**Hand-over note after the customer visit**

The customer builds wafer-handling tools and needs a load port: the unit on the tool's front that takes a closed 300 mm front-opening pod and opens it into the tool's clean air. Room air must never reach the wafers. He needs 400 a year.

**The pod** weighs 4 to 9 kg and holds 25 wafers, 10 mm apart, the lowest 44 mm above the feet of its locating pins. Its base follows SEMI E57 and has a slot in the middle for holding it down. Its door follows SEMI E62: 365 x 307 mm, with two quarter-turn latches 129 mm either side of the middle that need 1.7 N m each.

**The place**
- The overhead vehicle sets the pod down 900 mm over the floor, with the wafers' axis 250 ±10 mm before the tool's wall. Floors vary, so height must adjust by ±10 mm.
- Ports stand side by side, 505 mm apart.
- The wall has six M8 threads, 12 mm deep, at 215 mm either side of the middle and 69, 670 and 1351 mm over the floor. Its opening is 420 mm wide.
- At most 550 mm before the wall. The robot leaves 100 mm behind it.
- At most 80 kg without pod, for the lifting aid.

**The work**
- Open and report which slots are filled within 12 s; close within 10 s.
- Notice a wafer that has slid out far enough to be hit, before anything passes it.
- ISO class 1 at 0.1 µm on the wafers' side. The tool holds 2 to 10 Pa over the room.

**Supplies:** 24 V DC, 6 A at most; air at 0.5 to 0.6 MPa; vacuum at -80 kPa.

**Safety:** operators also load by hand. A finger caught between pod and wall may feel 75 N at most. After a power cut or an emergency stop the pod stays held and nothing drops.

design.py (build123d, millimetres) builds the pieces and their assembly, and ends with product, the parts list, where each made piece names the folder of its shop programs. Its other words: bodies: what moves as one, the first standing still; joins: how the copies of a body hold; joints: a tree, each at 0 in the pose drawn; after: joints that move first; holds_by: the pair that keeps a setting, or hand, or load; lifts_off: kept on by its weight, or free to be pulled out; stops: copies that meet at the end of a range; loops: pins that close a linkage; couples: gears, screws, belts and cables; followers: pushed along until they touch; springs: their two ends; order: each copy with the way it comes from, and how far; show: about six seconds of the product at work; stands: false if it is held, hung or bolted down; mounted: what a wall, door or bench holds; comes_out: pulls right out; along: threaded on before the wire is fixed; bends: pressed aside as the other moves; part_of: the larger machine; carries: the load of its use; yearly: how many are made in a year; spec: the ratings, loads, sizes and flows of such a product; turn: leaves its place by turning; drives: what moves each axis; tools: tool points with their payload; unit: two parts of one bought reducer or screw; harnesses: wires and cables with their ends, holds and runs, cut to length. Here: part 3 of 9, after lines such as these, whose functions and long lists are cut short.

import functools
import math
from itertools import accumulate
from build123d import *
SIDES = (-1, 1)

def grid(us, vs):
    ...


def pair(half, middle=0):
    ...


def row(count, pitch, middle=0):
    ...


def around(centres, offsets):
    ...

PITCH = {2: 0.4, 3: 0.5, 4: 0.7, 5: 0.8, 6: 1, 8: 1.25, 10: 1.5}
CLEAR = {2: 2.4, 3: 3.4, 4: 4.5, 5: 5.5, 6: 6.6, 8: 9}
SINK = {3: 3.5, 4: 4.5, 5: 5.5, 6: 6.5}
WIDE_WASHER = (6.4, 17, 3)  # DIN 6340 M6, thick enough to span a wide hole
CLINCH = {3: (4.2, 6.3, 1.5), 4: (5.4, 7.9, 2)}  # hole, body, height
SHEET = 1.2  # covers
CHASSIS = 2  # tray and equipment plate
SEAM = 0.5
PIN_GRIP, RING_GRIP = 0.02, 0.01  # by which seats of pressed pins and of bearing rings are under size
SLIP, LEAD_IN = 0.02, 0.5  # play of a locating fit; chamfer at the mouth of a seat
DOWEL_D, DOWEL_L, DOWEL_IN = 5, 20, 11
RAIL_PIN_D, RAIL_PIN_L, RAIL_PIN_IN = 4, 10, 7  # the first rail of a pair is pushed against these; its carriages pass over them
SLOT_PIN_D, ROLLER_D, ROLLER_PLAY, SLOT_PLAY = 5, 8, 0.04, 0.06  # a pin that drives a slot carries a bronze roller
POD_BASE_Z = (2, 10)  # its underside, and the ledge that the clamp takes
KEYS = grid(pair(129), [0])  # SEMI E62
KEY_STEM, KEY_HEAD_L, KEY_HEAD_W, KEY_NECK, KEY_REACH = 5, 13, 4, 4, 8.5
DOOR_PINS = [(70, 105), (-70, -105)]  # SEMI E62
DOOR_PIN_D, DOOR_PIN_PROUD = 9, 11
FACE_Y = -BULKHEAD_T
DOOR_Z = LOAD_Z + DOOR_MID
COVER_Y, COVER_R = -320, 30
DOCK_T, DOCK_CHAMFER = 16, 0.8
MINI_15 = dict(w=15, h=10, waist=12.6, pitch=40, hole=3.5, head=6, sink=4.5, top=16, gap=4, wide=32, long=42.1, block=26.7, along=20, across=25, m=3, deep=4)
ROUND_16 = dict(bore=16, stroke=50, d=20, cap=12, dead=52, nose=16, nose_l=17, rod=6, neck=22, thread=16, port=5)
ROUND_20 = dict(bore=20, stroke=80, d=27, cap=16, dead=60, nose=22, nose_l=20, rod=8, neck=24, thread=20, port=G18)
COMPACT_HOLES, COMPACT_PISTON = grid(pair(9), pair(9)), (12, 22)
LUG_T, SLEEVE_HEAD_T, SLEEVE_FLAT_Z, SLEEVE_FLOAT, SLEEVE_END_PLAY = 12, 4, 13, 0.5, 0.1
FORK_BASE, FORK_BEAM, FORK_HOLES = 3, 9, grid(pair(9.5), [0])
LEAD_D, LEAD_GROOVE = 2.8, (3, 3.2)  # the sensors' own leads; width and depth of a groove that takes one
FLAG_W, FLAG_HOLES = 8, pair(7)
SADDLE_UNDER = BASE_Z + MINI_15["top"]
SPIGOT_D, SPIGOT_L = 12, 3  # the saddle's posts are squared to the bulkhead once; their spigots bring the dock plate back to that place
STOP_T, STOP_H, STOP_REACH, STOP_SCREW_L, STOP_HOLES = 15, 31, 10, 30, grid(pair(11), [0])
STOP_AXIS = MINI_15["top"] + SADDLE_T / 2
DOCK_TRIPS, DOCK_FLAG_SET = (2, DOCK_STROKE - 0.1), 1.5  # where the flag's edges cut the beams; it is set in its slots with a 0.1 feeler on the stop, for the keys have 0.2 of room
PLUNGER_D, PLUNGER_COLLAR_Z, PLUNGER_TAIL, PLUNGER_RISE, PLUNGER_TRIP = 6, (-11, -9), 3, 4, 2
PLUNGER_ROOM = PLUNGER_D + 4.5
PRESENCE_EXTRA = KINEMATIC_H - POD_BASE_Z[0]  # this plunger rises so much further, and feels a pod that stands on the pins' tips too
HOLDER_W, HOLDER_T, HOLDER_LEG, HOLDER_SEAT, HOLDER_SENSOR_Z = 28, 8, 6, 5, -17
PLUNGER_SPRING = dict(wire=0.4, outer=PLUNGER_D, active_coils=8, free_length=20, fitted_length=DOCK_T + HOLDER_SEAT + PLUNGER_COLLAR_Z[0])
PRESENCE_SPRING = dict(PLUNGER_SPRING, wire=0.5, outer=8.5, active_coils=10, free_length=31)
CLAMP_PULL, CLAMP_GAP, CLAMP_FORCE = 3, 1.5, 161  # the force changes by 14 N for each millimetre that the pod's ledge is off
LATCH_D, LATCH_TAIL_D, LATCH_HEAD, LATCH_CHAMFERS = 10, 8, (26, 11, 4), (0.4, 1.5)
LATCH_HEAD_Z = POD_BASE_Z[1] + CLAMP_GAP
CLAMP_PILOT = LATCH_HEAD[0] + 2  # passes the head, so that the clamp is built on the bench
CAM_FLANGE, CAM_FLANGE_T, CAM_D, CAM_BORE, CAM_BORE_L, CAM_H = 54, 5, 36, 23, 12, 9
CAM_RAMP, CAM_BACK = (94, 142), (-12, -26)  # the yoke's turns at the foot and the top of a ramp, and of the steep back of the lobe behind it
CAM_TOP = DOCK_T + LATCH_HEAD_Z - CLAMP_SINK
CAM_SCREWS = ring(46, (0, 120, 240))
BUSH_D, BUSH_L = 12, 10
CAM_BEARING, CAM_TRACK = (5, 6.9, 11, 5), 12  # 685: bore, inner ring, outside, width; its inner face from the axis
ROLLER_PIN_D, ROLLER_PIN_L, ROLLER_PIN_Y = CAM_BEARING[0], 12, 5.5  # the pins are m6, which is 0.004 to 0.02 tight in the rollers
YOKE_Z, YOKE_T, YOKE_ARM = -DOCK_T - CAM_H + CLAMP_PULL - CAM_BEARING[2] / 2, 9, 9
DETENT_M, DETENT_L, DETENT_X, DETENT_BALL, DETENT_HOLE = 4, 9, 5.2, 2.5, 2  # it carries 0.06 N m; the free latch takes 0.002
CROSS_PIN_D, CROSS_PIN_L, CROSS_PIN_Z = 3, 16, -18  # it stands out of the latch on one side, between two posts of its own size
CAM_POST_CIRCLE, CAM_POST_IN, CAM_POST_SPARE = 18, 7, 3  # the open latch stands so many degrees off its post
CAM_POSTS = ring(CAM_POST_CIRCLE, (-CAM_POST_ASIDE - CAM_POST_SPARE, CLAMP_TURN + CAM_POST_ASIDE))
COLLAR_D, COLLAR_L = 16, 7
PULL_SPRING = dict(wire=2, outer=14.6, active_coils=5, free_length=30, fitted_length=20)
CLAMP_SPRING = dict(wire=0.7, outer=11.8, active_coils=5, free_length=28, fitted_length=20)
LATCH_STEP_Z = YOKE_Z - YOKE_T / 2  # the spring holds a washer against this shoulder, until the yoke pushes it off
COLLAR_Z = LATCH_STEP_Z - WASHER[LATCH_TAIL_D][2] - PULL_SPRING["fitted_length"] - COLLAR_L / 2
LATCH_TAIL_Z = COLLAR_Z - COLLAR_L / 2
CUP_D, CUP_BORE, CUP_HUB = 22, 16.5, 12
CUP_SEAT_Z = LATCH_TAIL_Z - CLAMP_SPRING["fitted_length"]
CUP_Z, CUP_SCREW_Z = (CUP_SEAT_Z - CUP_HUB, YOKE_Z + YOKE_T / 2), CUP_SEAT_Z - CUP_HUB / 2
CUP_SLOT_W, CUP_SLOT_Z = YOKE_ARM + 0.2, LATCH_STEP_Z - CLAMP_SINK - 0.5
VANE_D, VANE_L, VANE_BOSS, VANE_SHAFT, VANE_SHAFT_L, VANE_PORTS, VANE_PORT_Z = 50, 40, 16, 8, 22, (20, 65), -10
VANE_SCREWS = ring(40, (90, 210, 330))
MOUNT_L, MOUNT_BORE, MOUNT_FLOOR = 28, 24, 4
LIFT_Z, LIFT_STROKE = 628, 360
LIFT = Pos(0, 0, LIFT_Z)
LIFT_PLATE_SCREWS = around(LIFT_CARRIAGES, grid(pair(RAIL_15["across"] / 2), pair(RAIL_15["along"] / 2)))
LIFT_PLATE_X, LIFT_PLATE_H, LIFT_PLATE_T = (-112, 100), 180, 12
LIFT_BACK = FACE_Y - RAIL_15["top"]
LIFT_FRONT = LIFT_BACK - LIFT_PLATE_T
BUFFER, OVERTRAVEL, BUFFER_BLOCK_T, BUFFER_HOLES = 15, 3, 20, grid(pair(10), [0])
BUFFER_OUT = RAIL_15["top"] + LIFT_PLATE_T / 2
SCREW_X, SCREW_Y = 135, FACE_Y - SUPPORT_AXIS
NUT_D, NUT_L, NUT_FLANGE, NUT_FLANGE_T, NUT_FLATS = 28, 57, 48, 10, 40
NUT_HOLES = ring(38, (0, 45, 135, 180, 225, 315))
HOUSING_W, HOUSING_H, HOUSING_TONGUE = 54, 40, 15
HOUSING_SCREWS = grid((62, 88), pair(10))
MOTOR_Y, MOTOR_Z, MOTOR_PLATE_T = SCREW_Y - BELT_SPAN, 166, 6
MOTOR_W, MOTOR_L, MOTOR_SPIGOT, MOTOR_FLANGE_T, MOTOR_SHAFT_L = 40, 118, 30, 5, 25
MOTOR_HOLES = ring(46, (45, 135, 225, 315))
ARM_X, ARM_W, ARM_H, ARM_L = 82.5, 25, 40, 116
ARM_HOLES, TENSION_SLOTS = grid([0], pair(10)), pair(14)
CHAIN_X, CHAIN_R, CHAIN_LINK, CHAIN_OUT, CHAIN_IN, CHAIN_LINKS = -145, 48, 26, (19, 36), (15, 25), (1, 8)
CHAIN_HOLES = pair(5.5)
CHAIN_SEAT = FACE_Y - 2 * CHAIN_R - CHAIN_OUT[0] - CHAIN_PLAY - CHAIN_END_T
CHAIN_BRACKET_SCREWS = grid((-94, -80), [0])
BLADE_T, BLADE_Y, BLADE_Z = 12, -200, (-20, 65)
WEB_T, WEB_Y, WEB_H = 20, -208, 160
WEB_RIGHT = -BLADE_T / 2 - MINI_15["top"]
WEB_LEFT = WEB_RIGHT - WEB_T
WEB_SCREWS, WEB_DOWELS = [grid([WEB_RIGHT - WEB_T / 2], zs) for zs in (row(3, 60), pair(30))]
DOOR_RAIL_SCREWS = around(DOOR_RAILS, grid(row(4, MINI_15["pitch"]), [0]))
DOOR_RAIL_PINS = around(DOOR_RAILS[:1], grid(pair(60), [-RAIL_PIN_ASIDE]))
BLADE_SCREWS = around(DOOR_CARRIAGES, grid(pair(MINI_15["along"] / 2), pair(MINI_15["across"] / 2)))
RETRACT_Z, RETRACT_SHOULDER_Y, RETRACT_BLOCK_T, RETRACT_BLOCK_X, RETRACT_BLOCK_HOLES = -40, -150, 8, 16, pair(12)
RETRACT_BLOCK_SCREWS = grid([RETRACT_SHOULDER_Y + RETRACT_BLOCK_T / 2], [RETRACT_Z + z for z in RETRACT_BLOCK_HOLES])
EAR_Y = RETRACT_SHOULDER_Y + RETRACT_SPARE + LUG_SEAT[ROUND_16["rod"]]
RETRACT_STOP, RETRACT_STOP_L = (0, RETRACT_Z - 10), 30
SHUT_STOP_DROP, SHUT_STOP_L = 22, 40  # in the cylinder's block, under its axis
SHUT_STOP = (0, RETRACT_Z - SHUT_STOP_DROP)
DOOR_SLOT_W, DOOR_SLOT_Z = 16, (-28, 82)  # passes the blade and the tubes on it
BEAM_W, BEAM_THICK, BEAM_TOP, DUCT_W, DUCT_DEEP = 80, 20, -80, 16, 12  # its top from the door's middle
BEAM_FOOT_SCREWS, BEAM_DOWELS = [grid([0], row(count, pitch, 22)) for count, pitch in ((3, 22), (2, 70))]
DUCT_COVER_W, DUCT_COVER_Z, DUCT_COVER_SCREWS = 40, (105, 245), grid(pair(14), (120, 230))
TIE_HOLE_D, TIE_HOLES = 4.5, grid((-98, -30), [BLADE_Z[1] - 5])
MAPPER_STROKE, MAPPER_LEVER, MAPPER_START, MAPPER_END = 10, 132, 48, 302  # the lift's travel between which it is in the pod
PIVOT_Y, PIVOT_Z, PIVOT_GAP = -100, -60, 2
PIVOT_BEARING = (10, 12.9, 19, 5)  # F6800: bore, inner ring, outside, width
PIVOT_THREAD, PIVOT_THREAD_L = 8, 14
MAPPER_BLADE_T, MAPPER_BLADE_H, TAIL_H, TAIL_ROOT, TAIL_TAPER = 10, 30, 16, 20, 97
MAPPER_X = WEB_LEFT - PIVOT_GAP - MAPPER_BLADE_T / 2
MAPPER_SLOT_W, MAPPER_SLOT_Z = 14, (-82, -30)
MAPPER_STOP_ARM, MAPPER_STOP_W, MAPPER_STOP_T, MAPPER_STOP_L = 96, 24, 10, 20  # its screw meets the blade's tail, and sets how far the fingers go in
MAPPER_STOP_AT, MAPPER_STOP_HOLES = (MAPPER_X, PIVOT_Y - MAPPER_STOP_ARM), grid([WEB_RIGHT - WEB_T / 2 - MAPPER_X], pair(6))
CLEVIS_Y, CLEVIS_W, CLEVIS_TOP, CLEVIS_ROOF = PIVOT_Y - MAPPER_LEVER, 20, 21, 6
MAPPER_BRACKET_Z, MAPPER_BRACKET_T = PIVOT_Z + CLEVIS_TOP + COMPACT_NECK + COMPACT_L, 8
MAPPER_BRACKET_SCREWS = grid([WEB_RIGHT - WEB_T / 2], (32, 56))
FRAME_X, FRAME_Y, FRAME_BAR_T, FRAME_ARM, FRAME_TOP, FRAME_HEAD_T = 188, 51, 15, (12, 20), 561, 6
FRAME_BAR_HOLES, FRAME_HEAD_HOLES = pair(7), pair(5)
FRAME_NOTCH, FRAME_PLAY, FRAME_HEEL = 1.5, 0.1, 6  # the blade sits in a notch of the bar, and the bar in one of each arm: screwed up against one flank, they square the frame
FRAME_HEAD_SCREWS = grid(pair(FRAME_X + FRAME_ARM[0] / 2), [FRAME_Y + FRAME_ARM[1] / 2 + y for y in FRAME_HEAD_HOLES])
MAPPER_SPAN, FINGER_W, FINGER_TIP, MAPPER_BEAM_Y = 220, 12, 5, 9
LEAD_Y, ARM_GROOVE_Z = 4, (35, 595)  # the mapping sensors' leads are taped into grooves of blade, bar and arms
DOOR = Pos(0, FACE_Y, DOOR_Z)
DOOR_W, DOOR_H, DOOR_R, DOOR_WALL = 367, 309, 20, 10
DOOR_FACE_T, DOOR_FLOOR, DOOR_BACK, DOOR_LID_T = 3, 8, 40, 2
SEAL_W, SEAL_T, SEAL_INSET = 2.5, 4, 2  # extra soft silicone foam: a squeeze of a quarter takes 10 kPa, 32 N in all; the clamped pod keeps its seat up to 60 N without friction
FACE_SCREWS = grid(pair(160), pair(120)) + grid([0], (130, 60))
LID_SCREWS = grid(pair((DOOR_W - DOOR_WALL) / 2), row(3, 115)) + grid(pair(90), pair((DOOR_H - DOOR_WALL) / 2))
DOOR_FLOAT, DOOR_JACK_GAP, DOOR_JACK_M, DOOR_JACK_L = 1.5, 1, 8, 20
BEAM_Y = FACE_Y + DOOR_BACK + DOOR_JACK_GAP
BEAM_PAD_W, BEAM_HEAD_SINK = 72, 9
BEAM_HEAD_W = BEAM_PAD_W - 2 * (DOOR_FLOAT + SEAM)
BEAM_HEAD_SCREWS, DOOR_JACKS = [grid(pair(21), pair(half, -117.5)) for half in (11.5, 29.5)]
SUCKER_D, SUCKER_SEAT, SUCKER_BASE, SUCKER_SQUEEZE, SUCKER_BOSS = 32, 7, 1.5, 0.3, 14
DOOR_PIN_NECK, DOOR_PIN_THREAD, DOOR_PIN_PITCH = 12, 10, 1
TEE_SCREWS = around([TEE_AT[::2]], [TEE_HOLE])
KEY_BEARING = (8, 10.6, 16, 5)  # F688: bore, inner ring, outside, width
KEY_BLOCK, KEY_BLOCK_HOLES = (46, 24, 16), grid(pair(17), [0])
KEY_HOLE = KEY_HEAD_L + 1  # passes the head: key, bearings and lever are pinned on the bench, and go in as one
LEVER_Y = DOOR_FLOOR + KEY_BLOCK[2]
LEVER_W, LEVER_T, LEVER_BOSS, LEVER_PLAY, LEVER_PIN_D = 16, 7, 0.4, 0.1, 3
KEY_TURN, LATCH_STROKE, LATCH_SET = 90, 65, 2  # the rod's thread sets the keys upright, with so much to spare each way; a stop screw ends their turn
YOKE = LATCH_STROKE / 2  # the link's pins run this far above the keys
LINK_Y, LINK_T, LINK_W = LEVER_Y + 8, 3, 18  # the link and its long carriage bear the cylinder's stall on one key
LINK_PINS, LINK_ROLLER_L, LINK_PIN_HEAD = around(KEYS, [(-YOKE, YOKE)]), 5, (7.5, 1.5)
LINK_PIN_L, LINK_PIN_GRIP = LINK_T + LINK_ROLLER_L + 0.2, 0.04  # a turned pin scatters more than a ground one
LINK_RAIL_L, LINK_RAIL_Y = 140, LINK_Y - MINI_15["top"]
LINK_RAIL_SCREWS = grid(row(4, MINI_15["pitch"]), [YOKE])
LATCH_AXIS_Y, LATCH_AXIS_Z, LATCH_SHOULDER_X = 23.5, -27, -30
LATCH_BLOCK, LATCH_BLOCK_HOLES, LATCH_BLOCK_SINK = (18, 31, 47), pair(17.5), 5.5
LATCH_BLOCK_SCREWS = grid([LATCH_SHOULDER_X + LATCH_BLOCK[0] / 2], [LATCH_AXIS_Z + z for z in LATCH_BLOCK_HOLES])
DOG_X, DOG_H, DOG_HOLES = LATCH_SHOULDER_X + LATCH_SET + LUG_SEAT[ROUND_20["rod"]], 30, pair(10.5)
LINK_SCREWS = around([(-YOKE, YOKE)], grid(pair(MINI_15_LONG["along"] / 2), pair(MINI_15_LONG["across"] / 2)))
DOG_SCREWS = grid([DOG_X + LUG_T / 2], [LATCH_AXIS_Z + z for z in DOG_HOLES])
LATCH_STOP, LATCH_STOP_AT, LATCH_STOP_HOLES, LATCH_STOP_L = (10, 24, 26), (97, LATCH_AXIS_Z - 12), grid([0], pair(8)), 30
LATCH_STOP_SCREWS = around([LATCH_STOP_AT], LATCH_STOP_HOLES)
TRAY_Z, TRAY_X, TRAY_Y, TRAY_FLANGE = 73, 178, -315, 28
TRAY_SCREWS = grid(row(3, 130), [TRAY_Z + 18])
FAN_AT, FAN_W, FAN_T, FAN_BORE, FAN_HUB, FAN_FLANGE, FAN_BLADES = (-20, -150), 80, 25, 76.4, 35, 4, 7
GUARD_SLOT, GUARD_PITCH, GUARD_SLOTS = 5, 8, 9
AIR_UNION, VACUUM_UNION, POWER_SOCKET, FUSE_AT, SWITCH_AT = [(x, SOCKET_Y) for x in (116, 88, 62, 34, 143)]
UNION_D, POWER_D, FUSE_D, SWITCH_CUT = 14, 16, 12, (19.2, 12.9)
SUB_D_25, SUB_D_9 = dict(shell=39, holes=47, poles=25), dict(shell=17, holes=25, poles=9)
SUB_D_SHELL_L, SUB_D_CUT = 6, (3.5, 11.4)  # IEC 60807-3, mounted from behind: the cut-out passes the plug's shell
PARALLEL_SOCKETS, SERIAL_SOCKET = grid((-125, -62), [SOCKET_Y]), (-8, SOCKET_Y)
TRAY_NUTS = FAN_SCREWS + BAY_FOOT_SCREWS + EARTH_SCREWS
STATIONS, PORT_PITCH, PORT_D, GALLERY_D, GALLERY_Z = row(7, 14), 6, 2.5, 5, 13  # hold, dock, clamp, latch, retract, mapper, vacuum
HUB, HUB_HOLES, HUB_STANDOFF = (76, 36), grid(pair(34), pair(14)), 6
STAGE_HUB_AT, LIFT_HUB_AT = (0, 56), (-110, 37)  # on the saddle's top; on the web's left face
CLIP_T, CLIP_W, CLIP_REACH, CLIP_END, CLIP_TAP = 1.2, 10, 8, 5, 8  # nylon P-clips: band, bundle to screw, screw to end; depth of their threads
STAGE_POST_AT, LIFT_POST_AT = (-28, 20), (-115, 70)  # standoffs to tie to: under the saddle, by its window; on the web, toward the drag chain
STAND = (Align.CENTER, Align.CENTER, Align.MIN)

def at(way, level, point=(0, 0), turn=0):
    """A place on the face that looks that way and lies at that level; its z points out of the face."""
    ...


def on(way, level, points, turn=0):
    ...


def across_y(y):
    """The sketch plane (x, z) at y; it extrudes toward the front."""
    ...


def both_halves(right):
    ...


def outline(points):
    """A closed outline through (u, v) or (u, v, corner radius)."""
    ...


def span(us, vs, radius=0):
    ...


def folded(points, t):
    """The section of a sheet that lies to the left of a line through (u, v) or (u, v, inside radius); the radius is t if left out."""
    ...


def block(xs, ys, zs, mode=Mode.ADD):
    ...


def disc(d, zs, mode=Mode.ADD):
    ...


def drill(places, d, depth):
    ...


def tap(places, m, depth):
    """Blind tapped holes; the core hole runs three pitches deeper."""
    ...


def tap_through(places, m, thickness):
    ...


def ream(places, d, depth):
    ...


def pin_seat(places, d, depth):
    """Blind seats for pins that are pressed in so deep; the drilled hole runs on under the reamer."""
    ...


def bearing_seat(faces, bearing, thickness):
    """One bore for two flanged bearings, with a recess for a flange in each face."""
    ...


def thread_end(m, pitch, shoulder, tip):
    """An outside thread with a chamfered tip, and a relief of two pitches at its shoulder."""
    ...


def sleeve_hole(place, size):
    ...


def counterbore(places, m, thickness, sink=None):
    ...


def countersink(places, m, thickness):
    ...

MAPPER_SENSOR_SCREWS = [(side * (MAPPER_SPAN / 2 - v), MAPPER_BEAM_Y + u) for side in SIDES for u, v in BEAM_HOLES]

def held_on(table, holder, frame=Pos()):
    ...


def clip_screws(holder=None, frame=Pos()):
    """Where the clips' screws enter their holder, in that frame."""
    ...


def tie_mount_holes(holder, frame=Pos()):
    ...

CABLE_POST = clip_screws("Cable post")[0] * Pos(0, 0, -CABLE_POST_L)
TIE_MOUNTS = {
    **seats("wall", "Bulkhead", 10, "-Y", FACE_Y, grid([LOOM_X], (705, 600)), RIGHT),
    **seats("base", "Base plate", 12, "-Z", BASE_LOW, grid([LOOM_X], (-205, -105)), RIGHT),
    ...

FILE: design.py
def make_stop_block():
    with BuildPart() as stop:
        Box(36, STOP_T, STOP_H, align=STAND)
        counterbore(on("+Z", STOP_H, STOP_HOLES), 5, STOP_H)
        tap_through([at("-Y", -STOP_T / 2, (0, STOP_AXIS))], 6, STOP_T)
    return stop.part


def flag(reach, play=0):
    """A vane that dips into a slot sensor, whose seat lies that far from the vane's screws; slots let it be set by play each way."""
    half, edge = FLAG_W / 2, 12 + play
    with BuildPart() as vane:
        with BuildSketch():
            add(outline(both_halves([(half, FORK_BEAM - 4 - reach), (half, -5, 1), (edge, -5, 2), (edge, 5, 2)])))
            with Locations(*grid(FLAG_HOLES, [0])):
                if play:
                    SlotCenterToCenter(2 * play, CLEAR[3], mode=Mode.SUBTRACT)
                else:
                    Circle(CLEAR[3] / 2, mode=Mode.SUBTRACT)
        extrude(amount=SHEET)
    return vane.part


def make_dock_flag():
    return flag(STOP_AXIS, DOCK_FLAG_SET)


def pod_plunger(extra):
    low, high = [z - extra for z in PLUNGER_COLLAR_Z]
    beam = HOLDER_SENSOR_Z - DOCK_T - extra
    with BuildPart() as plunger:
        disc(PLUNGER_D, (high, POD_BASE_Z[0]))
        fillet(plunger.edges().sort_by(Axis.Z)[-1], 1.5)
        disc(PLUNGER_D + 4, (low, high))
        disc(PLUNGER_TAIL, (beam + PLUNGER_TRIP - PLUNGER_RISE - extra, low))
    return plunger.part


def make_plunger():
    return pod_plunger(0)


def make_presence_plunger():
    return pod_plunger(PRESENCE_EXTRA)


def coil(spring):
    return make_tube(spring["outer"] - 2 * spring["wire"], spring["outer"], spring["fitted_length"])


def make_plunger_spring():
    return coil(PLUNGER_SPRING)


def make_presence_spring():
    return coil(PRESENCE_SPRING)


def plunger_holder(extra, seat_d):
    """Seats a plunger's spring and carries its slot sensor."""
    back, thick, beam = -FORK_BEAM - HOLDER_LEG, HOLDER_T + extra, HOLDER_SENSOR_Z - extra
    with BuildPart() as holder:
        with BuildSketch(Plane.YZ):
            add(outline([(back, 0), (back, beam - 8), (-FORK_BEAM, beam - 8), (-FORK_BEAM, -thick), (7, -thick), (7, 0)]))
        extrude(amount=HOLDER_W / 2, both=True)
        drill([at("+Z", 0)], PLUNGER_TAIL + 0.3, thick)
        drill([at("+Z", 0)], seat_d, HOLDER_SEAT + extra)
        counterbore(on("-Z", -thick, FORK_HOLES), 3, thick, SINK[3] + extra)
        tap_through(on("-Y", back, around([(0, beam)], FORK_HOLES)), 3, HOLDER_LEG)
    return holder.part


def make_sensor_holder():
    return plunger_holder(0, PLUNGER_D + 1)


def make_presence_holder():
    return plunger_holder(PRESENCE_EXTRA, PLUNGER_ROOM)


def make_clamp_latch():
    (length, width, thick), (lower, upper), under = LATCH_HEAD, LATCH_CHAMFERS, LATCH_HEAD_Z
    side, top = width / 2, under + thick
    with BuildPart() as latch:
        disc(length, (under, top))
        chamfer(latch.edges().sort_by(Axis.Z)[-1], upper)
        with BuildSketch(Plane.XZ):  # the head's sides lead into the pod's slot, and onto its ledge
            add(outline(both_halves([(side - lower, under), (side, under + lower), (side, top - upper), (side - upper, top)])))
        extrude(amount=length, both=True, mode=Mode.INTERSECT)
        disc(LATCH_D - 2 * SLIP, (LATCH_STEP_Z, under))
        disc(LATCH_TAIL_D - 2 * SLIP, (LATCH_TAIL_Z, LATCH_STEP_Z))
        chamfer(latch.edges().sort_by(Axis.Z)[0], 0.5)
        for z, d in ((CROSS_PIN_Z, CROSS_PIN_D - PIN_GRIP), (YOKE_Z, DETENT_HOLE), (COLLAR_Z, CROSS_PIN_D + SLIP)):
            drill([at("+X", LATCH_D / 2, (0, z))], d, LATCH_D)
    return latch.part


def make_clamp_yoke():  # two arms carry the cam's rollers and a third the detent; it turns on the latch and its washer in cleanroom grease
    with BuildPart() as yoke:
        with BuildSketch() as cross:
            Rectangle(2 * CUP_D, YOKE_ARM)
            Rectangle(YOKE_ARM, 2 * CUP_D)
            fillet(cross.vertices().sort_by_distance((0, 0, 0))[:4], 2.2)
            Circle(CUP_D / 2, mode=Mode.INTERSECT)
        extrude(amount=YOKE_T / 2, both=True)
        ream([at("+Z", YOKE_T / 2)], LATCH_D, YOKE_T)
        drill([at("+Y", CUP_D / 2)], ROLLER_PIN_D - RING_GRIP, CUP_D)
        tap_through([at("+X", CUP_D / 2)], DETENT_M, CUP_D / 2)
    return yoke.part


def make_clamp_collar():  # under the pull spring
    with BuildPart() as collar:
        disc(COLLAR_D, pair(COLLAR_L / 2))
        Hole(LATCH_TAIL_D / 2)
        drill([at("+X", COLLAR_D / 2)], CROSS_PIN_D - PIN_GRIP, COLLAR_D)
    return collar.part


def make_clamp_cup():  # turns the yoke by its arms, and lets it rise and fall
    with BuildPart() as cup:
        disc(CUP_D, CUP_Z)
        chamfer(cup.edges().filter_by(GeomType.CIRCLE), LEAD_IN)
        ream([at("-Z", CUP_Z[0])], VANE_SHAFT, CUP_HUB)
        drill([at("+Z", CUP_Z[1])], CUP_BORE, CUP_Z[1] - CUP_SEAT_Z)
        block(pair(CUP_D), pair(CUP_SLOT_W / 2), (CUP_SLOT_Z, CUP_Z[1]), Mode.SUBTRACT)
        block(pair(CUP_SLOT_W / 2), pair(CUP_D), (CUP_SLOT_Z, CUP_Z[1]), Mode.SUBTRACT)
        tap_through([at("+X", CUP_D / 2, (0, CUP_SCREW_Z))], 4, CUP_D / 2)
    return cup.part


def make_clamp_mount():  # centres the actuator under the saddle
    with BuildPart() as mount:
        disc(VANE_D, (-MOUNT_L, 0))
        disc(CLAMP_PILOT - 2 * SLIP, (0, SPIGOT_L))
        chamfer(mount.edges().sort_by(Axis.Z)[-1], LEAD_IN)
        drill([at("+Z", SPIGOT_L)], MOUNT_BORE, SPIGOT_L + MOUNT_L - MOUNT_FLOOR)
        drill([at("-Z", -MOUNT_L)], VANE_BOSS, MOUNT_FLOOR)
        drill(on("+Z", 0, VANE_SCREWS), CLEAR[4], MOUNT_L)
        drill([at("+X", VANE_D / 2, (0, CUP_SCREW_Z - SADDLE_UNDER))], CLEAR[5], VANE_D / 2)  # to the cup's set screw
    return mount.part


def make_clamp_spring():  # lifts the latch
    return coil(CLAMP_SPRING)


def make_pull_spring():
    return coil(PULL_SPRING)


def ramp_relief(radius):
    """A ramp is steeper toward the axis: cut back by this, it bears on the whole width of a roller."""
    slope = CLAMP_PULL / (radius * math.radians(CAM_RAMP[1] - CAM_RAMP[0]))
    return CAM_BEARING[2] / 2 * (math.hypot(1, slope) - 1)

def make_cam_ring():  # level while the latch turns; the swing ends on level lands, so that the clamp stays without air
    floor, under = CLAMP_PULL - CAM_H, -CAM_H - CLAMP_PULL
    inside, outside = CAM_BORE / 2 - 1, CAM_D / 2 + 1
    plain = Plane.XZ * span((inside, outside), (under, floor))
    with BuildSketch(Plane.XZ) as relieved:
        with BuildLine():
            track = ThreePointArc(*[(radius, floor + ramp_relief(radius)) for radius in (inside, (inside + outside) / 2, outside)])
            Polyline(track @ 1, (outside, under), (inside, under), track @ 0)
        make_face()
    with BuildPart() as cam:
        disc(CAM_D, (-CAM_H, 0))
        Hole(CAM_BORE / 2)
        for roller in pair(90):  # two hollows, each with a level floor and a helical flank to either side
            revolve(Rot(0, 0, roller + CAM_BACK[0]) * plain, Axis.Z, CAM_RAMP[0] - CAM_BACK[0], mode=Mode.SUBTRACT)
            for section, (foot, top) in ((plain, CAM_BACK), (relieved.sketch, CAM_RAMP)):
                helix = Edge.make_helix(CLAMP_PULL * 360 / abs(top - foot), CLAMP_PULL + LEAD_IN, outside, lefthand=top > foot)
                sweep(Rot(0, 0, roller + foot) * section, Rot(0, 0, roller + foot) * at("-Z", floor) * helix, is_frenet=True, mode=Mode.SUBTRACT)
        disc(CAM_D, (floor, 0))
        disc(CAM_FLANGE, (-CAM_FLANGE_T, 0))
        disc(CLAMP_PILOT - 2 * SLIP, (0, CAM_TOP))
        chamfer(cam.edges().sort_by(Axis.Z)[-1], LEAD_IN)
        drill([at("-Z", -CAM_H)], CAM_BORE, CAM_BORE_L)
        ream([at("+Z", CAM_TOP)], BUSH_D, CAM_TOP + CAM_H)
        for d, depth in ((CROSS_PIN_D - PIN_GRIP, CAM_POST_IN + 0.5), (CROSS_PIN_D - 0.2, CAM_POST_IN + 1.5)):  # reamed and drilled; the posts' own chamfers lead them in
            drill(on("-Z", CAM_BORE_L - CAM_H, CAM_POSTS), d, depth)
        drill(on("+Z", 0, CAM_SCREWS), CLEAR[4], CAM_FLANGE_T)
    return cam.part


# ---- Lift
def make_lift_plate():
    with BuildPart() as plate:
        with BuildSketch(across_y(LIFT_BACK)):
            add(span(LIFT_PLATE_X, pair(LIFT_PLATE_H / 2), 4))
            add(span(pair(DOOR_SLOT_W / 2), DOOR_SLOT_Z, 6), mode=Mode.SUBTRACT)
            add(span(pair(MAPPER_SLOT_W / 2, MAPPER_X), MAPPER_SLOT_Z, 6), mode=Mode.SUBTRACT)
        extrude(amount=LIFT_PLATE_T)
        counterbore(on("-Y", LIFT_FRONT, LIFT_PLATE_SCREWS), 4, LIFT_PLATE_T)
        counterbore(on("+Y", LIFT_BACK, WEB_SCREWS), 6, LIFT_PLATE_T)
        ream(on("-Y", LIFT_FRONT, WEB_DOWELS), DOWEL_D + SLIP, LIFT_PLATE_T)
        tap_through(on("-Y", LIFT_FRONT, HOUSING_SCREWS), 5, LIFT_PLATE_T)
        tap_through([at("-Y", LIFT_FRONT, RETRACT_STOP)], 6, LIFT_PLATE_T)
        tap_through(on("-Y", LIFT_FRONT, CHAIN_BRACKET_SCREWS), 4, LIFT_PLATE_T)
        tie_mount_holes("Lift plate", LIFT)
        tap(on("-X", LIFT_PLATE_X[0], grid([FACE_Y - BUFFER_OUT], FLAG_HOLES)), 3, 8)
    return plate.part


def make_lift_web():  # carries the door's rails and the mapper's pivot
    with BuildPart() as web:
        block((WEB_LEFT, WEB_RIGHT), (WEB_Y, LIFT_FRONT), pair(WEB_H / 2))
        tap(on("+X", WEB_RIGHT, DOOR_RAIL_SCREWS), 3, 8)
        counterbore(on("-X", WEB_LEFT, RETRACT_BLOCK_SCREWS), 4, WEB_T)
        pin_seat(on("+X", WEB_RIGHT, DOOR_RAIL_PINS), RAIL_PIN_D, RAIL_PIN_IN)
        bearing_seat([at("-X", WEB_LEFT, (PIVOT_Y, PIVOT_Z)), at("+X", WEB_RIGHT, (PIVOT_Y, PIVOT_Z))], PIVOT_BEARING, WEB_T)
        tie_mount_holes("Lift web", LIFT)
        tap(on("-X", WEB_LEFT, around([LIFT_HUB_AT], HUB_HOLES)), 3, 7)
        tap([at("-X", WEB_LEFT, LIFT_POST_AT)], 4, CLIP_TAP)
        pin_seat(on("+Y", LIFT_FRONT, WEB_DOWELS), DOWEL_D, DOWEL_IN)
        tap(on("+Y", LIFT_FRONT, WEB_SCREWS), 6, 14)
        tap(on("-Y", WEB_Y, MAPPER_BRACKET_SCREWS), 5, 10)
        tap(on("-Z", -WEB_H / 2, around([MAPPER_STOP_AT], MAPPER_STOP_HOLES)), 4, 9)
    return web.part


def make_nut_housing():
    (left, right), front, back, tip = pair(HOUSING_W / 2, SCREW_X), LIFT_FRONT - HOUSING_TONGUE, FACE_Y - 4, HOUSING_SCREWS[0][0] - 12
    with BuildPart() as housing:
        with BuildSketch():
            add(outline([(tip, front), (right, front, 4), (right, back, 4), (left, back, 4), (left, LIFT_FRONT, 7), (tip, LIFT_FRONT)]))
        extrude(amount=HOUSING_H / 2, both=True)
        ream([at("-Z", -HOUSING_H / 2, (SCREW_X, SCREW_Y))], NUT_D + 0.5, HOUSING_H)
        tap(on("-Z", -HOUSING_H / 2, around([(SCREW_X, SCREW_Y)], NUT_HOLES)), 5, 12)
        counterbore(on("-Y", front, HOUSING_SCREWS), 5, HOUSING_TONGUE)
    return housing.part


def make_motor_arm():
    with BuildPart() as arm:
        block(pair(ARM_W / 2), (-ARM_L, 0), pair(ARM_H / 2))
        tap(on("+Y", 0, ARM_HOLES), 6, 14)
        tap(on("+Z", ARM_H / 2, grid([0], [MOTOR_Y - FACE_Y + y for y in TENSION_SLOTS])), 5, 12)
    return arm.part


def make_motor_plate():  # its slots tension the belt
    with BuildPart() as plate:
        with BuildSketch():
            add(span((ARM_X - ARM_W / 2 - SCREW_X, 25), pair(26), 4))
            with Locations(*grid([ARM_X - SCREW_X], TENSION_SLOTS)):
                SlotOverall(12, CLEAR[5], rotation=90, mode=Mode.SUBTRACT)
        extrude(amount=-MOTOR_PLATE_T)
        ream([at("+Z", 0)], MOTOR_SPIGOT, MOTOR_PLATE_T)
        tap_through(on("+Z", 0, MOTOR_HOLES), 4, MOTOR_PLATE_T)
    return plate.part


def make_buffer_block():
    with BuildPart() as holder:
        block(pair(18), (-BUFFER_OUT - 10, 0), pair(BUFFER_BLOCK_T / 2))
        tap(on("+Y", 0, BUFFER_HOLES), 5, 13)
        tap([at("+Z", BUFFER_BLOCK_T / 2, (0, -BUFFER_OUT))], 4, 12)
    return holder.part


def make_lift_flag():
    return flag(BUFFER_OUT)


def make_chain_bracket():
    corner, seat = LIFT_PLATE_X[0] + CHASSIS, CHAIN_SEAT
    with BuildPart() as bracket:
        with BuildSketch():
            add(folded([(CHAIN_BRACKET_SCREWS[1][0] + 8, LIFT_FRONT), (corner, LIFT_FRONT), (corner, seat), (CHAIN_X - CHAIN_OUT[1] / 2, seat)], CHASSIS))
        extrude(amount=CHAIN_LINK / 2, both=True)
        drill(on("+Y", LIFT_FRONT, CHAIN_BRACKET_SCREWS), CLEAR[4], CHASSIS)
        drill(on("+Y", seat, grid([CHAIN_X + x for x in CHAIN_HOLES], [0])), CLEAR[3], CHASSIS)
    return bracket.part


# ---- Door slide and port door
def make_door_blade():
    (low, high), ear = BLADE_Z, SHUT_STOP[1] - 5
    with BuildPart() as blade:
        with BuildSketch(Plane.YZ):
            add(outline([(BLADE_Y, low, 4), (EAR_Y, low, 5.5), (EAR_Y, ear), (EAR_Y + LUG_T, ear), (EAR_Y + LUG_T, low, 5.5), (BEAM_Y, low), (BEAM_Y, high), (BLADE_Y, high, 4)]))
        extrude(amount=BLADE_T / 2, both=True)
        counterbore(on("+X", BLADE_T / 2, BLADE_SCREWS), 3, BLADE_T)
        sleeve_hole(at("-Y", EAR_Y, (0, RETRACT_Z)), ROUND_16)
        tap(on("+Y", BEAM_Y, BEAM_FOOT_SCREWS), 6, 14)
        pin_seat(on("+Y", BEAM_Y, BEAM_DOWELS), DOWEL_D, DOWEL_IN)
        drill(on("+X", BLADE_T / 2, TIE_HOLES), TIE_HOLE_D, BLADE_T)
    return blade.part


def make_retract_block():
    with BuildPart() as holder:
        block((WEB_RIGHT, RETRACT_BLOCK_X), (0, RETRACT_BLOCK_T), (-SHUT_STOP_DROP - 9, 17))
        tap_through([at("-Y", 0, (0, -SHUT_STOP_DROP))], 6, RETRACT_BLOCK_T)
        drill([at("-Y", 0)], ROUND_16["nose"] + 0.2, RETRACT_BLOCK_T)
        tap(on("-X", WEB_RIGHT, grid([RETRACT_BLOCK_T / 2], RETRACT_BLOCK_HOLES)), 4, 11)
        tie_mount_holes("Retract block", LIFT * Pos(0, RETRACT_SHOULDER_Y, RETRACT_Z))
    return holder.part


def make_door_beam():  # its groove leads tubes and leads up into the door
    door = DOOR_Z - LIFT_Z
    neck, heads = door - DOOR_H / 2 - 5, on("+Y", BEAM_THICK, around([(0, door)], BEAM_HEAD_SCREWS))
    with BuildPart() as beam:
        with BuildSketch(Plane.XZ):
            add(outline(both_halves([(BEAM_W / 2, BLADE_Z[0], 4), (BEAM_W / 2, neck - 12, 10), (BEAM_HEAD_W / 2, neck, 10), (BEAM_HEAD_W / 2, door + BEAM_TOP, 4)])))
        extrude(amount=-BEAM_THICK)
        with BuildSketch(Plane.XZ):
            add(span(pair(DUCT_W / 2), (BLADE_Z[1], door + BEAM_TOP - 6), 6))
        extrude(amount=-DUCT_DEEP, mode=Mode.SUBTRACT)
        counterbore(on("+Y", BEAM_THICK, BEAM_FOOT_SCREWS), 6, BEAM_THICK)
        ream(on("-Y", 0, BEAM_DOWELS), DOWEL_D + SLIP, BEAM_THICK)
        drill(heads, 6 + 2 * DOOR_FLOAT, BEAM_THICK)
        drill(heads, WIDE_WASHER[1] + 2 * DOOR_FLOAT, BEAM_HEAD_SINK)
        tap_through(on("-Y", 0, around([(0, door)], DOOR_JACKS)), DOOR_JACK_M, BEAM_THICK)
        tap(on("-Y", 0, DUCT_COVER_SCREWS), 3, 8)
    return beam.part


def make_duct_cover():  # keeps the lines in the beam's groove
    with BuildPart() as cover:
        with BuildSketch(Plane.XZ):
            add(span(pair(DUCT_COVER_W / 2), DUCT_COVER_Z, 3))
        extrude(amount=SHEET)
        drill(on("+Y", 0, DUCT_COVER_SCREWS), CLEAR[3], SHEET)
    return cover.part


def door_outline(inset):
    return span(pair(DOOR_W / 2 - inset), pair(DOOR_H / 2 - inset), DOOR_R - inset)


def make_door_body():
    x, z, pad = DOOR_W / 2 - DOOR_WALL, DOOR_H / 2 - DOOR_WALL, BEAM_TOP + 5
    with BuildPart() as body:
        with BuildSketch(across_y(DOOR_BACK)):
            add(door_outline(0))
        extrude(amount=DOOR_BACK - DOOR_FACE_T)
        with BuildSketch(across_y(DOOR_BACK)):  # pocket round the beam's pad
            add(outline(both_halves([(DUCT_W / 2, pad - 45, 7), (DUCT_W / 2, pad, 16), (BEAM_PAD_W / 2, pad, 4), (BEAM_PAD_W / 2, -z, 10), (x, -z, 10), (x, z, 10)])))
        extrude(amount=DOOR_BACK - DOOR_FLOOR, mode=Mode.SUBTRACT)
        with BuildSketch(across_y(SUCKER_BOSS)):
            with Locations(*DOOR_PINS):
                Circle(SUCKER_D / 2 + 5)
        extrude(amount=SUCKER_BOSS - DOOR_FLOOR)
        block(pair(LINK_RAIL_L / 2 + 2), (DOOR_FLOOR, LINK_RAIL_Y), pair(MINI_15["w"] / 2 + 2, YOKE))
        drill(on("-Y", 0, DOOR_PINS), SUCKER_D + 4, SUCKER_SEAT)
        tap_through(on("-Y", 0, DOOR_PINS), DOOR_PIN_THREAD, SUCKER_BOSS)
        drill(on("-Y", 0, KEYS), KEY_HOLE, DOOR_FLOOR)
        tap_through(on("-Y", 0, around(KEYS, KEY_BLOCK_HOLES) + LATCH_BLOCK_SCREWS), 4, DOOR_FLOOR)
        tap_through(on("-Y", 0, FACE_SCREWS + LINK_RAIL_SCREWS + TEE_SCREWS + LATCH_STOP_SCREWS), 3, LINK_RAIL_Y)
        tap_through(held_on(TIE_MOUNTS, "Door body", DOOR), 3, DOOR_FLOOR)
        tap(on("+Y", DOOR_BACK, LID_SCREWS), 3, 8)
        tap(on("+Y", DOOR_BACK, BEAM_HEAD_SCREWS), 6, 14)
    return body.part


def make_door_face():  # SEMI E62
    with BuildPart() as face:
        with BuildSketch(Plane.XZ):
            add(door_outline(SEAL_INSET + SEAL_W + 1))
        extrude(amount=-DOOR_FACE_T)
        drill(on("-Y", 0, DOOR_PINS), SUCKER_D + 4, DOOR_FACE_T)
        drill(on("-Y", 0, KEYS), KEY_HOLE, DOOR_FACE_T)
        countersink(on("-Y", 0, FACE_SCREWS), 3, DOOR_FACE_T)
    return face.part


def make_door_seal():  # shuts in the pod door's outer face
    with BuildPart() as seal:
        with BuildSketch(Plane.XZ):
            add(door_outline(SEAL_INSET))
            add(door_outline(SEAL_INSET + SEAL_W), mode=Mode.SUBTRACT)
        extrude(amount=SEAL_T)
    return seal.part


def make_door_lid():
    with BuildPart() as lid:
        with BuildSketch(Plane.XZ):
            add(door_outline(0))
            add(span(pair(BEAM_PAD_W / 2), (-DOOR_H, BEAM_TOP + DOOR_FLOAT + SEAM), 4), mode=Mode.SUBTRACT)
        extrude(amount=-DOOR_LID_T)
        drill(on("-Y", 0, LID_SCREWS), CLEAR[3], DOOR_LID_T)
    return lid.part


def make_door_pin():  # SEMI E62; its neck tightens on the door, its flange squeezes the cup, and its bore leads the vacuum in
    seat = SUCKER_BASE - SUCKER_SEAT
    with BuildPart() as pin:
        disc(DOOR_PIN_D, (seat, DOOR_PIN_PROUD))
        fillet(pin.edges().sort_by(Axis.Z)[-1], 3)
        disc(16, (seat, seat + 2.5))
        for side in SIDES:  # spanner flats
            block((side * 7, side * 9), pair(8), (seat, seat + 2.5), Mode.SUBTRACT)
        disc(DOOR_PIN_NECK, (-SUCKER_SEAT, seat))
        thread_end(DOOR_PIN_THREAD, DOOR_PIN_PITCH, -SUCKER_SEAT, -SUCKER_BOSS)
        tap([at("-Z", -SUCKER_BOSS)], 5, 5.5)
        drill([at("-Z", -SUCKER_BOSS)], PORT_D, SUCKER_BOSS)
        drill([at("+X", DOOR_PIN_D / 2, (0, -1.5))], 2, DOOR_PIN_D)
    return pin.part


def make_latch_key():  # SEMI E62
    bore, inner, _, _ = KEY_BEARING
    lever = -LEVER_Y - LEVER_PLAY - LEVER_BOSS
    with BuildPart() as key:
        disc(KEY_HEAD_L, (KEY_NECK, KEY_REACH))
        chamfer(key.edges().sort_by(Axis.Z)[-1], 1)
        block(pair(KEY_HEAD_W / 2), pair(KEY_HEAD_L), (KEY_NECK, KEY_REACH), Mode.INTERSECT)
        disc(KEY_STEM, (-SEAM, KEY_NECK))
        disc(KEY_HEAD_L, (1 - DOOR_FLOOR, -SEAM))
        disc(inner, (-DOOR_FLOOR, -SEAM))
        disc(bore, (-LEVER_Y, -DOOR_FLOOR))
        disc(bore - SLIP, (lever - LEVER_T, -LEVER_Y))
        chamfer(key.edges().sort_by(Axis.Z)[0], 0.5)
        drill([Rot(0, 0, KEY_TURN / 2) * at("+X", bore / 2, (0, lever - LEVER_T / 2))], LEVER_PIN_D - PIN_GRIP, bore)
    return key.part


def make_key_block():
    with BuildPart() as holder:
        Box(*KEY_BLOCK, align=STAND)
        bearing_seat([at("-Z", 0), at("+Z", KEY_BLOCK[2])], KEY_BEARING, KEY_BLOCK[2])
        counterbore(on("+Z", KEY_BLOCK[2], KEY_BLOCK_HOLES), 4, KEY_BLOCK[2])
    return holder.part


def make_key_lever():
    near, far = YOKE - 1, YOKE * math.sqrt(2) + 1
    with BuildPart() as lever:
        with BuildSketch(Plane.XY.offset(-LEVER_BOSS)):
            with Locations((0, far / 2)):
                SlotCenterToCenter(far, LEVER_W, rotation=90)
            with Locations((0, (near + far) / 2)):
                SlotCenterToCenter(far - near, ROLLER_D + SLOT_PLAY, rotation=90, mode=Mode.SUBTRACT)
        extrude(amount=-LEVER_T)
        disc(KEY_BEARING[1], (-LEVER_BOSS, 0))
        ream([at("+Z", 0)], KEY_BEARING[0], LEVER_BOSS + LEVER_T)
        drill([at("+X", LEVER_W / 2, (0, -LEVER_BOSS - LEVER_T / 2))], LEVER_PIN_D - PIN_GRIP, LEVER_W)
    return lever.part


def make_latch_link():
    (low, high), (under, over) = pair(LINK_W / 2, YOKE), pair(18, YOKE)
    left, right, seat, leg = LINK_PINS[0][0] - 8, LINK_PINS[1][0] + 8, -YOKE - 20, LATCH_AXIS_Z - DOG_H / 2
    root = DOG_X + 30
    with BuildPart() as link:
        with BuildSketch(Plane.XZ):
            corners = [(left, low), (seat, low), (seat, under), (DOG_X, under), (DOG_X, leg), (DOG_X + LUG_T, leg), (DOG_X + LUG_T, leg + DOG_H), (root, low), (right, low),
                       (right, high), (root, high), (DOG_X, over), (seat, over), (seat, high), (left, high)]
            add(outline([(*p, 3) for p in corners]))
        extrude(amount=-LINK_T)
        drill(on("+Y", LINK_T, LINK_PINS), SLOT_PIN_D - LINK_PIN_GRIP, LINK_T)
        countersink(on("+Y", LINK_T, LINK_SCREWS + DOG_SCREWS), 3, LINK_T)
    return link.part


def make_link_pin():  # pressed in flush with the link's back; its head keeps the roller
    with BuildPart() as pin:
        disc(SLOT_PIN_D, (-LINK_PIN_L, 0))
        disc(LINK_PIN_HEAD[0], (0, LINK_PIN_HEAD[1]))
        chamfer(pin.edges().sort_by(Axis.Z)[0], 0.3)
    return pin.part


def make_latch_stop():  # its screw meets the dog when the keys have turned a quarter
    length, height, width = LATCH_STOP
    with BuildPart() as stop:
        block(pair(length / 2), (0, height), pair(width / 2))
        tap_through([at("+X", length / 2, (LATCH_AXIS_Y - DOOR_FLOOR, 0))], 4, length)
        counterbore(on("+Y", height, LATCH_STOP_HOLES), 3, height)
    return stop.part


def make_latch_block():  # the cylinder is screwed in until its ports look down, and a set screw locks it
    length, height, width = LATCH_BLOCK
    with BuildPart() as holder:
        block((0, length), (0, height), pair(width / 2))
        tap_through([at("-X", 0, (LATCH_AXIS_Y - DOOR_FLOOR, 0))], ROUND_20["nose"], length)
        counterbore(on("+Y", height, grid([length / 2], LATCH_BLOCK_HOLES)), 4, height, LATCH_BLOCK_SINK)
        tap_through([at("+Y", height, (length / 2, 0))], 3, height / 2)
    return holder.part


def make_latch_dog():
    seat = LINK_Y - LATCH_AXIS_Y
    with BuildPart() as dog:
        block((0, LUG_T), pair(seat), pair(DOG_H / 2))
        sleeve_hole(at("-X", 0), ROUND_20)
        tap(on("+Y", seat, grid([LUG_T / 2], DOG_HOLES)), 3, 8)
    return dog.part


# ---- Mapper
def make_mapper_blade():
    tail, end, half = -MAPPER_LEVER - 10, FRAME_Y + FRAME_NOTCH - PIVOT_Y, MAPPER_BLADE_H / 2
    waist, slim = -TAIL_ROOT - TAIL_TAPER, TAIL_H / 2
    with BuildPart() as blade:
        with BuildSketch(Plane.YZ):
            add(outline([(tail, -slim, 4), (waist, -slim), (-TAIL_ROOT, -half), (end, -half), (end, half), (-TAIL_ROOT, half), (waist, slim), (tail, slim, 4)]))
            with Locations((-MAPPER_LEVER, 0)):
                SlotCenterToCenter(3, ROLLER_D + SLOT_PLAY, mode=Mode.SUBTRACT)
        extrude(amount=MAPPER_BLADE_T / 2, both=True)
        ream([at("+X", MAPPER_BLADE_T / 2)], PIVOT_BEARING[0], MAPPER_BLADE_T)
        block(pair(LEAD_GROOVE[0]), (tail, end), (half - LEAD_GROOVE[1], half), Mode.SUBTRACT)
        tap(on("+Y", end, grid([0], FRAME_BAR_HOLES)), 5, 13)
    return blade.part


def make_mapper_shaft():
    bore, inner, _, _ = PIVOT_BEARING
    seat = WEB_T + PIVOT_GAP + MAPPER_BLADE_T - 1
    with BuildPart() as shaft:
        disc(inner - 0.1, (-5, 0))
        for side in SIDES:  # spanner flats
            block((side * 5, side * 8), pair(8), (-5, -1.5), Mode.SUBTRACT)
        disc(bore, (0, WEB_T))
        disc(bore - SLIP, (WEB_T, seat))
        chamfer(shaft.edges().sort_by(Axis.Z)[-1], LEAD_IN)
        thread_end(PIVOT_THREAD, PITCH[PIVOT_THREAD], seat, seat + PIVOT_THREAD_L)
    return shaft.part


def pivot_spacer(length):
    with BuildPart() as spacer:
        disc(PIVOT_BEARING[1] - 0.1, (0, length))
        Hole(PIVOT_BEARING[0] / 2 + 0.05)
    return spacer.part


def make_bearing_spacer():
    return pivot_spacer(WEB_T - 2 * PIVOT_BEARING[3])


def make_blade_spacer():
    return pivot_spacer(PIVOT_GAP)


def make_mapper_bar():
    end = FRAME_X + FRAME_NOTCH
    with BuildPart() as bar:
        block(pair(end), (0, FRAME_BAR_T), pair(MAPPER_BLADE_H / 2))
        block(pair((MAPPER_BLADE_T + FRAME_PLAY) / 2, MAPPER_X), (0, FRAME_NOTCH), pair(MAPPER_BLADE_H / 2), Mode.SUBTRACT)
        block(pair(end), pair(LEAD_GROOVE[0] / 2, LEAD_Y), (MAPPER_BLADE_H / 2 - LEAD_GROOVE[1], MAPPER_BLADE_H / 2), Mode.SUBTRACT)
        counterbore(on("+Y", FRAME_BAR_T, grid([MAPPER_X], FRAME_BAR_HOLES)), 5, FRAME_BAR_T)
        for way, side in (("-X", -1), ("+X", 1)):
            tap(on(way, side * end, grid([FRAME_BAR_T / 2], FRAME_BAR_HOLES)), 4, 13)
    return bar.part


def make_mapper_arm():
    thick, deep = FRAME_ARM
    with BuildPart() as arm:
        block(pair(thick / 2), (0, deep), (-MAPPER_BLADE_H / 2 - FRAME_HEEL, FRAME_TOP - PIVOT_Z))
        for side in SIDES:  # serves either side
            block((side * (thick / 2 - FRAME_NOTCH), side * thick), (0, deep), pair((MAPPER_BLADE_H + FRAME_PLAY) / 2), Mode.SUBTRACT)
        with BuildSketch(across_y(deep)):
            with Locations((0, sum(ARM_GROOVE_Z) / 2)):
                SlotCenterToCenter(ARM_GROOVE_Z[1] - ARM_GROOVE_Z[0], LEAD_GROOVE[0], rotation=90)
        extrude(amount=LEAD_GROOVE[1], mode=Mode.SUBTRACT)
        drill(on("+X", thick / 2, grid([FRAME_BAR_T / 2], FRAME_BAR_HOLES)), CLEAR[4], thick)
        tap(on("+Z", FRAME_TOP - PIVOT_Z, grid([0], [deep / 2 + y for y in FRAME_HEAD_HOLES])), 4, 9)
    return arm.part


def make_mapper_head():
    inside, end = MAPPER_SPAN / 2, FRAME_X + FRAME_ARM[0]
    with BuildPart() as head:
        with BuildSketch():
            add(outline(both_halves([(inside, FRAME_Y, 4), (inside, FINGER_TIP, 2), (inside + FINGER_W, FINGER_TIP, 2), (inside + FINGER_W, FRAME_Y, 4), (end, FRAME_Y), (end, FRAME_Y + FRAME_ARM[1])])))
        extrude(amount=FRAME_HEAD_T)
        drill(on("+Z", FRAME_HEAD_T, FRAME_HEAD_SCREWS), CLEAR[4], FRAME_HEAD_T)
        tap_through(on("+Z", FRAME_HEAD_T, MAPPER_SENSOR_SCREWS), 2, FRAME_HEAD_T)
    return head.part


def make_mapper_bracket():
    low, t, top, front = MAPPER_BRACKET_Z, MAPPER_BRACKET_T, MAPPER_BRACKET_SCREWS[1][1] + 8, CLEVIS_Y - 15
    with BuildPart() as bracket:
        with BuildSketch(Plane.YZ.offset(WEB_RIGHT)):
            add(outline([(front, low), (WEB_Y, low), (WEB_Y, top), (WEB_Y - t, top), (WEB_Y - t, low + t), (front, low + t)]))
        extrude(amount=MAPPER_X - 15 - WEB_RIGHT)
        drill(on("+Y", WEB_Y, MAPPER_BRACKET_SCREWS), CLEAR[5], t)
        drill(on("-Z", low, around([(MAPPER_X, CLEVIS_Y)], COMPACT_HOLES)), CLEAR[4], t)
    return bracket.part

def make_mapper_stop():
    with BuildPart() as stop:
        block((-7, WEB_RIGHT - MAPPER_X), pair(MAPPER_STOP_W / 2), (-MAPPER_STOP_T, 0))
        tap_through([at("-Z", -MAPPER_STOP_T)], 6, MAPPER_STOP_T)
        counterbore(on("-Z", -MAPPER_STOP_T, MAPPER_STOP_HOLES), 4, MAPPER_STOP_T)
    return stop.part


def make_mapper_clevis():
    with BuildPart() as clevis:
        block(pair(CLEVIS_W / 2), pair(7), (-7, CLEVIS_TOP))
        block(pair(MAPPER_BLADE_T / 2 + 0.25), pair(7), (-7, CLEVIS_TOP - CLEVIS_ROOF), Mode.SUBTRACT)
        ream([at("-X", -CLEVIS_W / 2)], SLOT_PIN_D - PIN_GRIP, CLEVIS_W)
        drill([at("+Z", CLEVIS_TOP)], CLEAR[4], CLEVIS_ROOF)
    return clevis.part


# ---- Controls and air
def make_floor_tray():
    side_y = (TRAY_Y + 40, FACE_Y - 10)
    with BuildPart() as tray:
        with BuildSketch(Plane.YZ):
            add(folded([(TRAY_Y, 0), (FACE_Y, 0), (FACE_Y, TRAY_FLANGE)], CHASSIS))
        extrude(amount=TRAY_X - 3 * CHASSIS, both=True)
        fillet(tray.edges().filter_by(Axis.Z).group_by(Axis.Y)[0], COVER_R - 8)
        with BuildSketch(across_y(side_y[1])):  # stiffening lips, folded down
            add(folded(both_halves([(TRAY_X + CHASSIS, -16), (TRAY_X + CHASSIS, CHASSIS)]), CHASSIS))
        extrude(amount=side_y[1] - side_y[0])
        with BuildSketch():
            for y in row(GUARD_SLOTS, GUARD_PITCH):  # finger guard under the fan
                with Locations((FAN_AT[0], FAN_AT[1] + y)):
                    SlotOverall(round(math.sqrt(FAN_BORE**2 - 4 * y**2)) - 2, GUARD_SLOT)
            for places, socket in ((PARALLEL_SOCKETS, SUB_D_25), ([SERIAL_SOCKET], SUB_D_9)):
                with Locations(*places):
                    RectangleRounded(socket["shell"] + SUB_D_CUT[0], SUB_D_CUT[1], 2)
                    SlotCenterToCenter(socket["holes"], 3.1)
            with Locations(SWITCH_AT):
                Rectangle(*SWITCH_CUT)
        extrude(amount=CHASSIS, mode=Mode.SUBTRACT)
        for places, d in (([AIR_UNION, VACUUM_UNION], UNION_D), ([POWER_SOCKET], POWER_D), ([FUSE_AT], FUSE_D)):
            drill(on("-Z", 0, places), d + 0.2, CHASSIS)
        drill(on("-Z", 0, TRAY_NUTS) + clip_screws("Floor tray", Pos(0, 0, TRAY_Z)) + [Pos(0, 0, -TRAY_Z) * CABLE_POST], CLINCH[4][0], CHASSIS)
        drill(on("+Y", FACE_Y, around([(0, -TRAY_Z)], TRAY_SCREWS)), CLEAR[5], CHASSIS)
    return tray.part
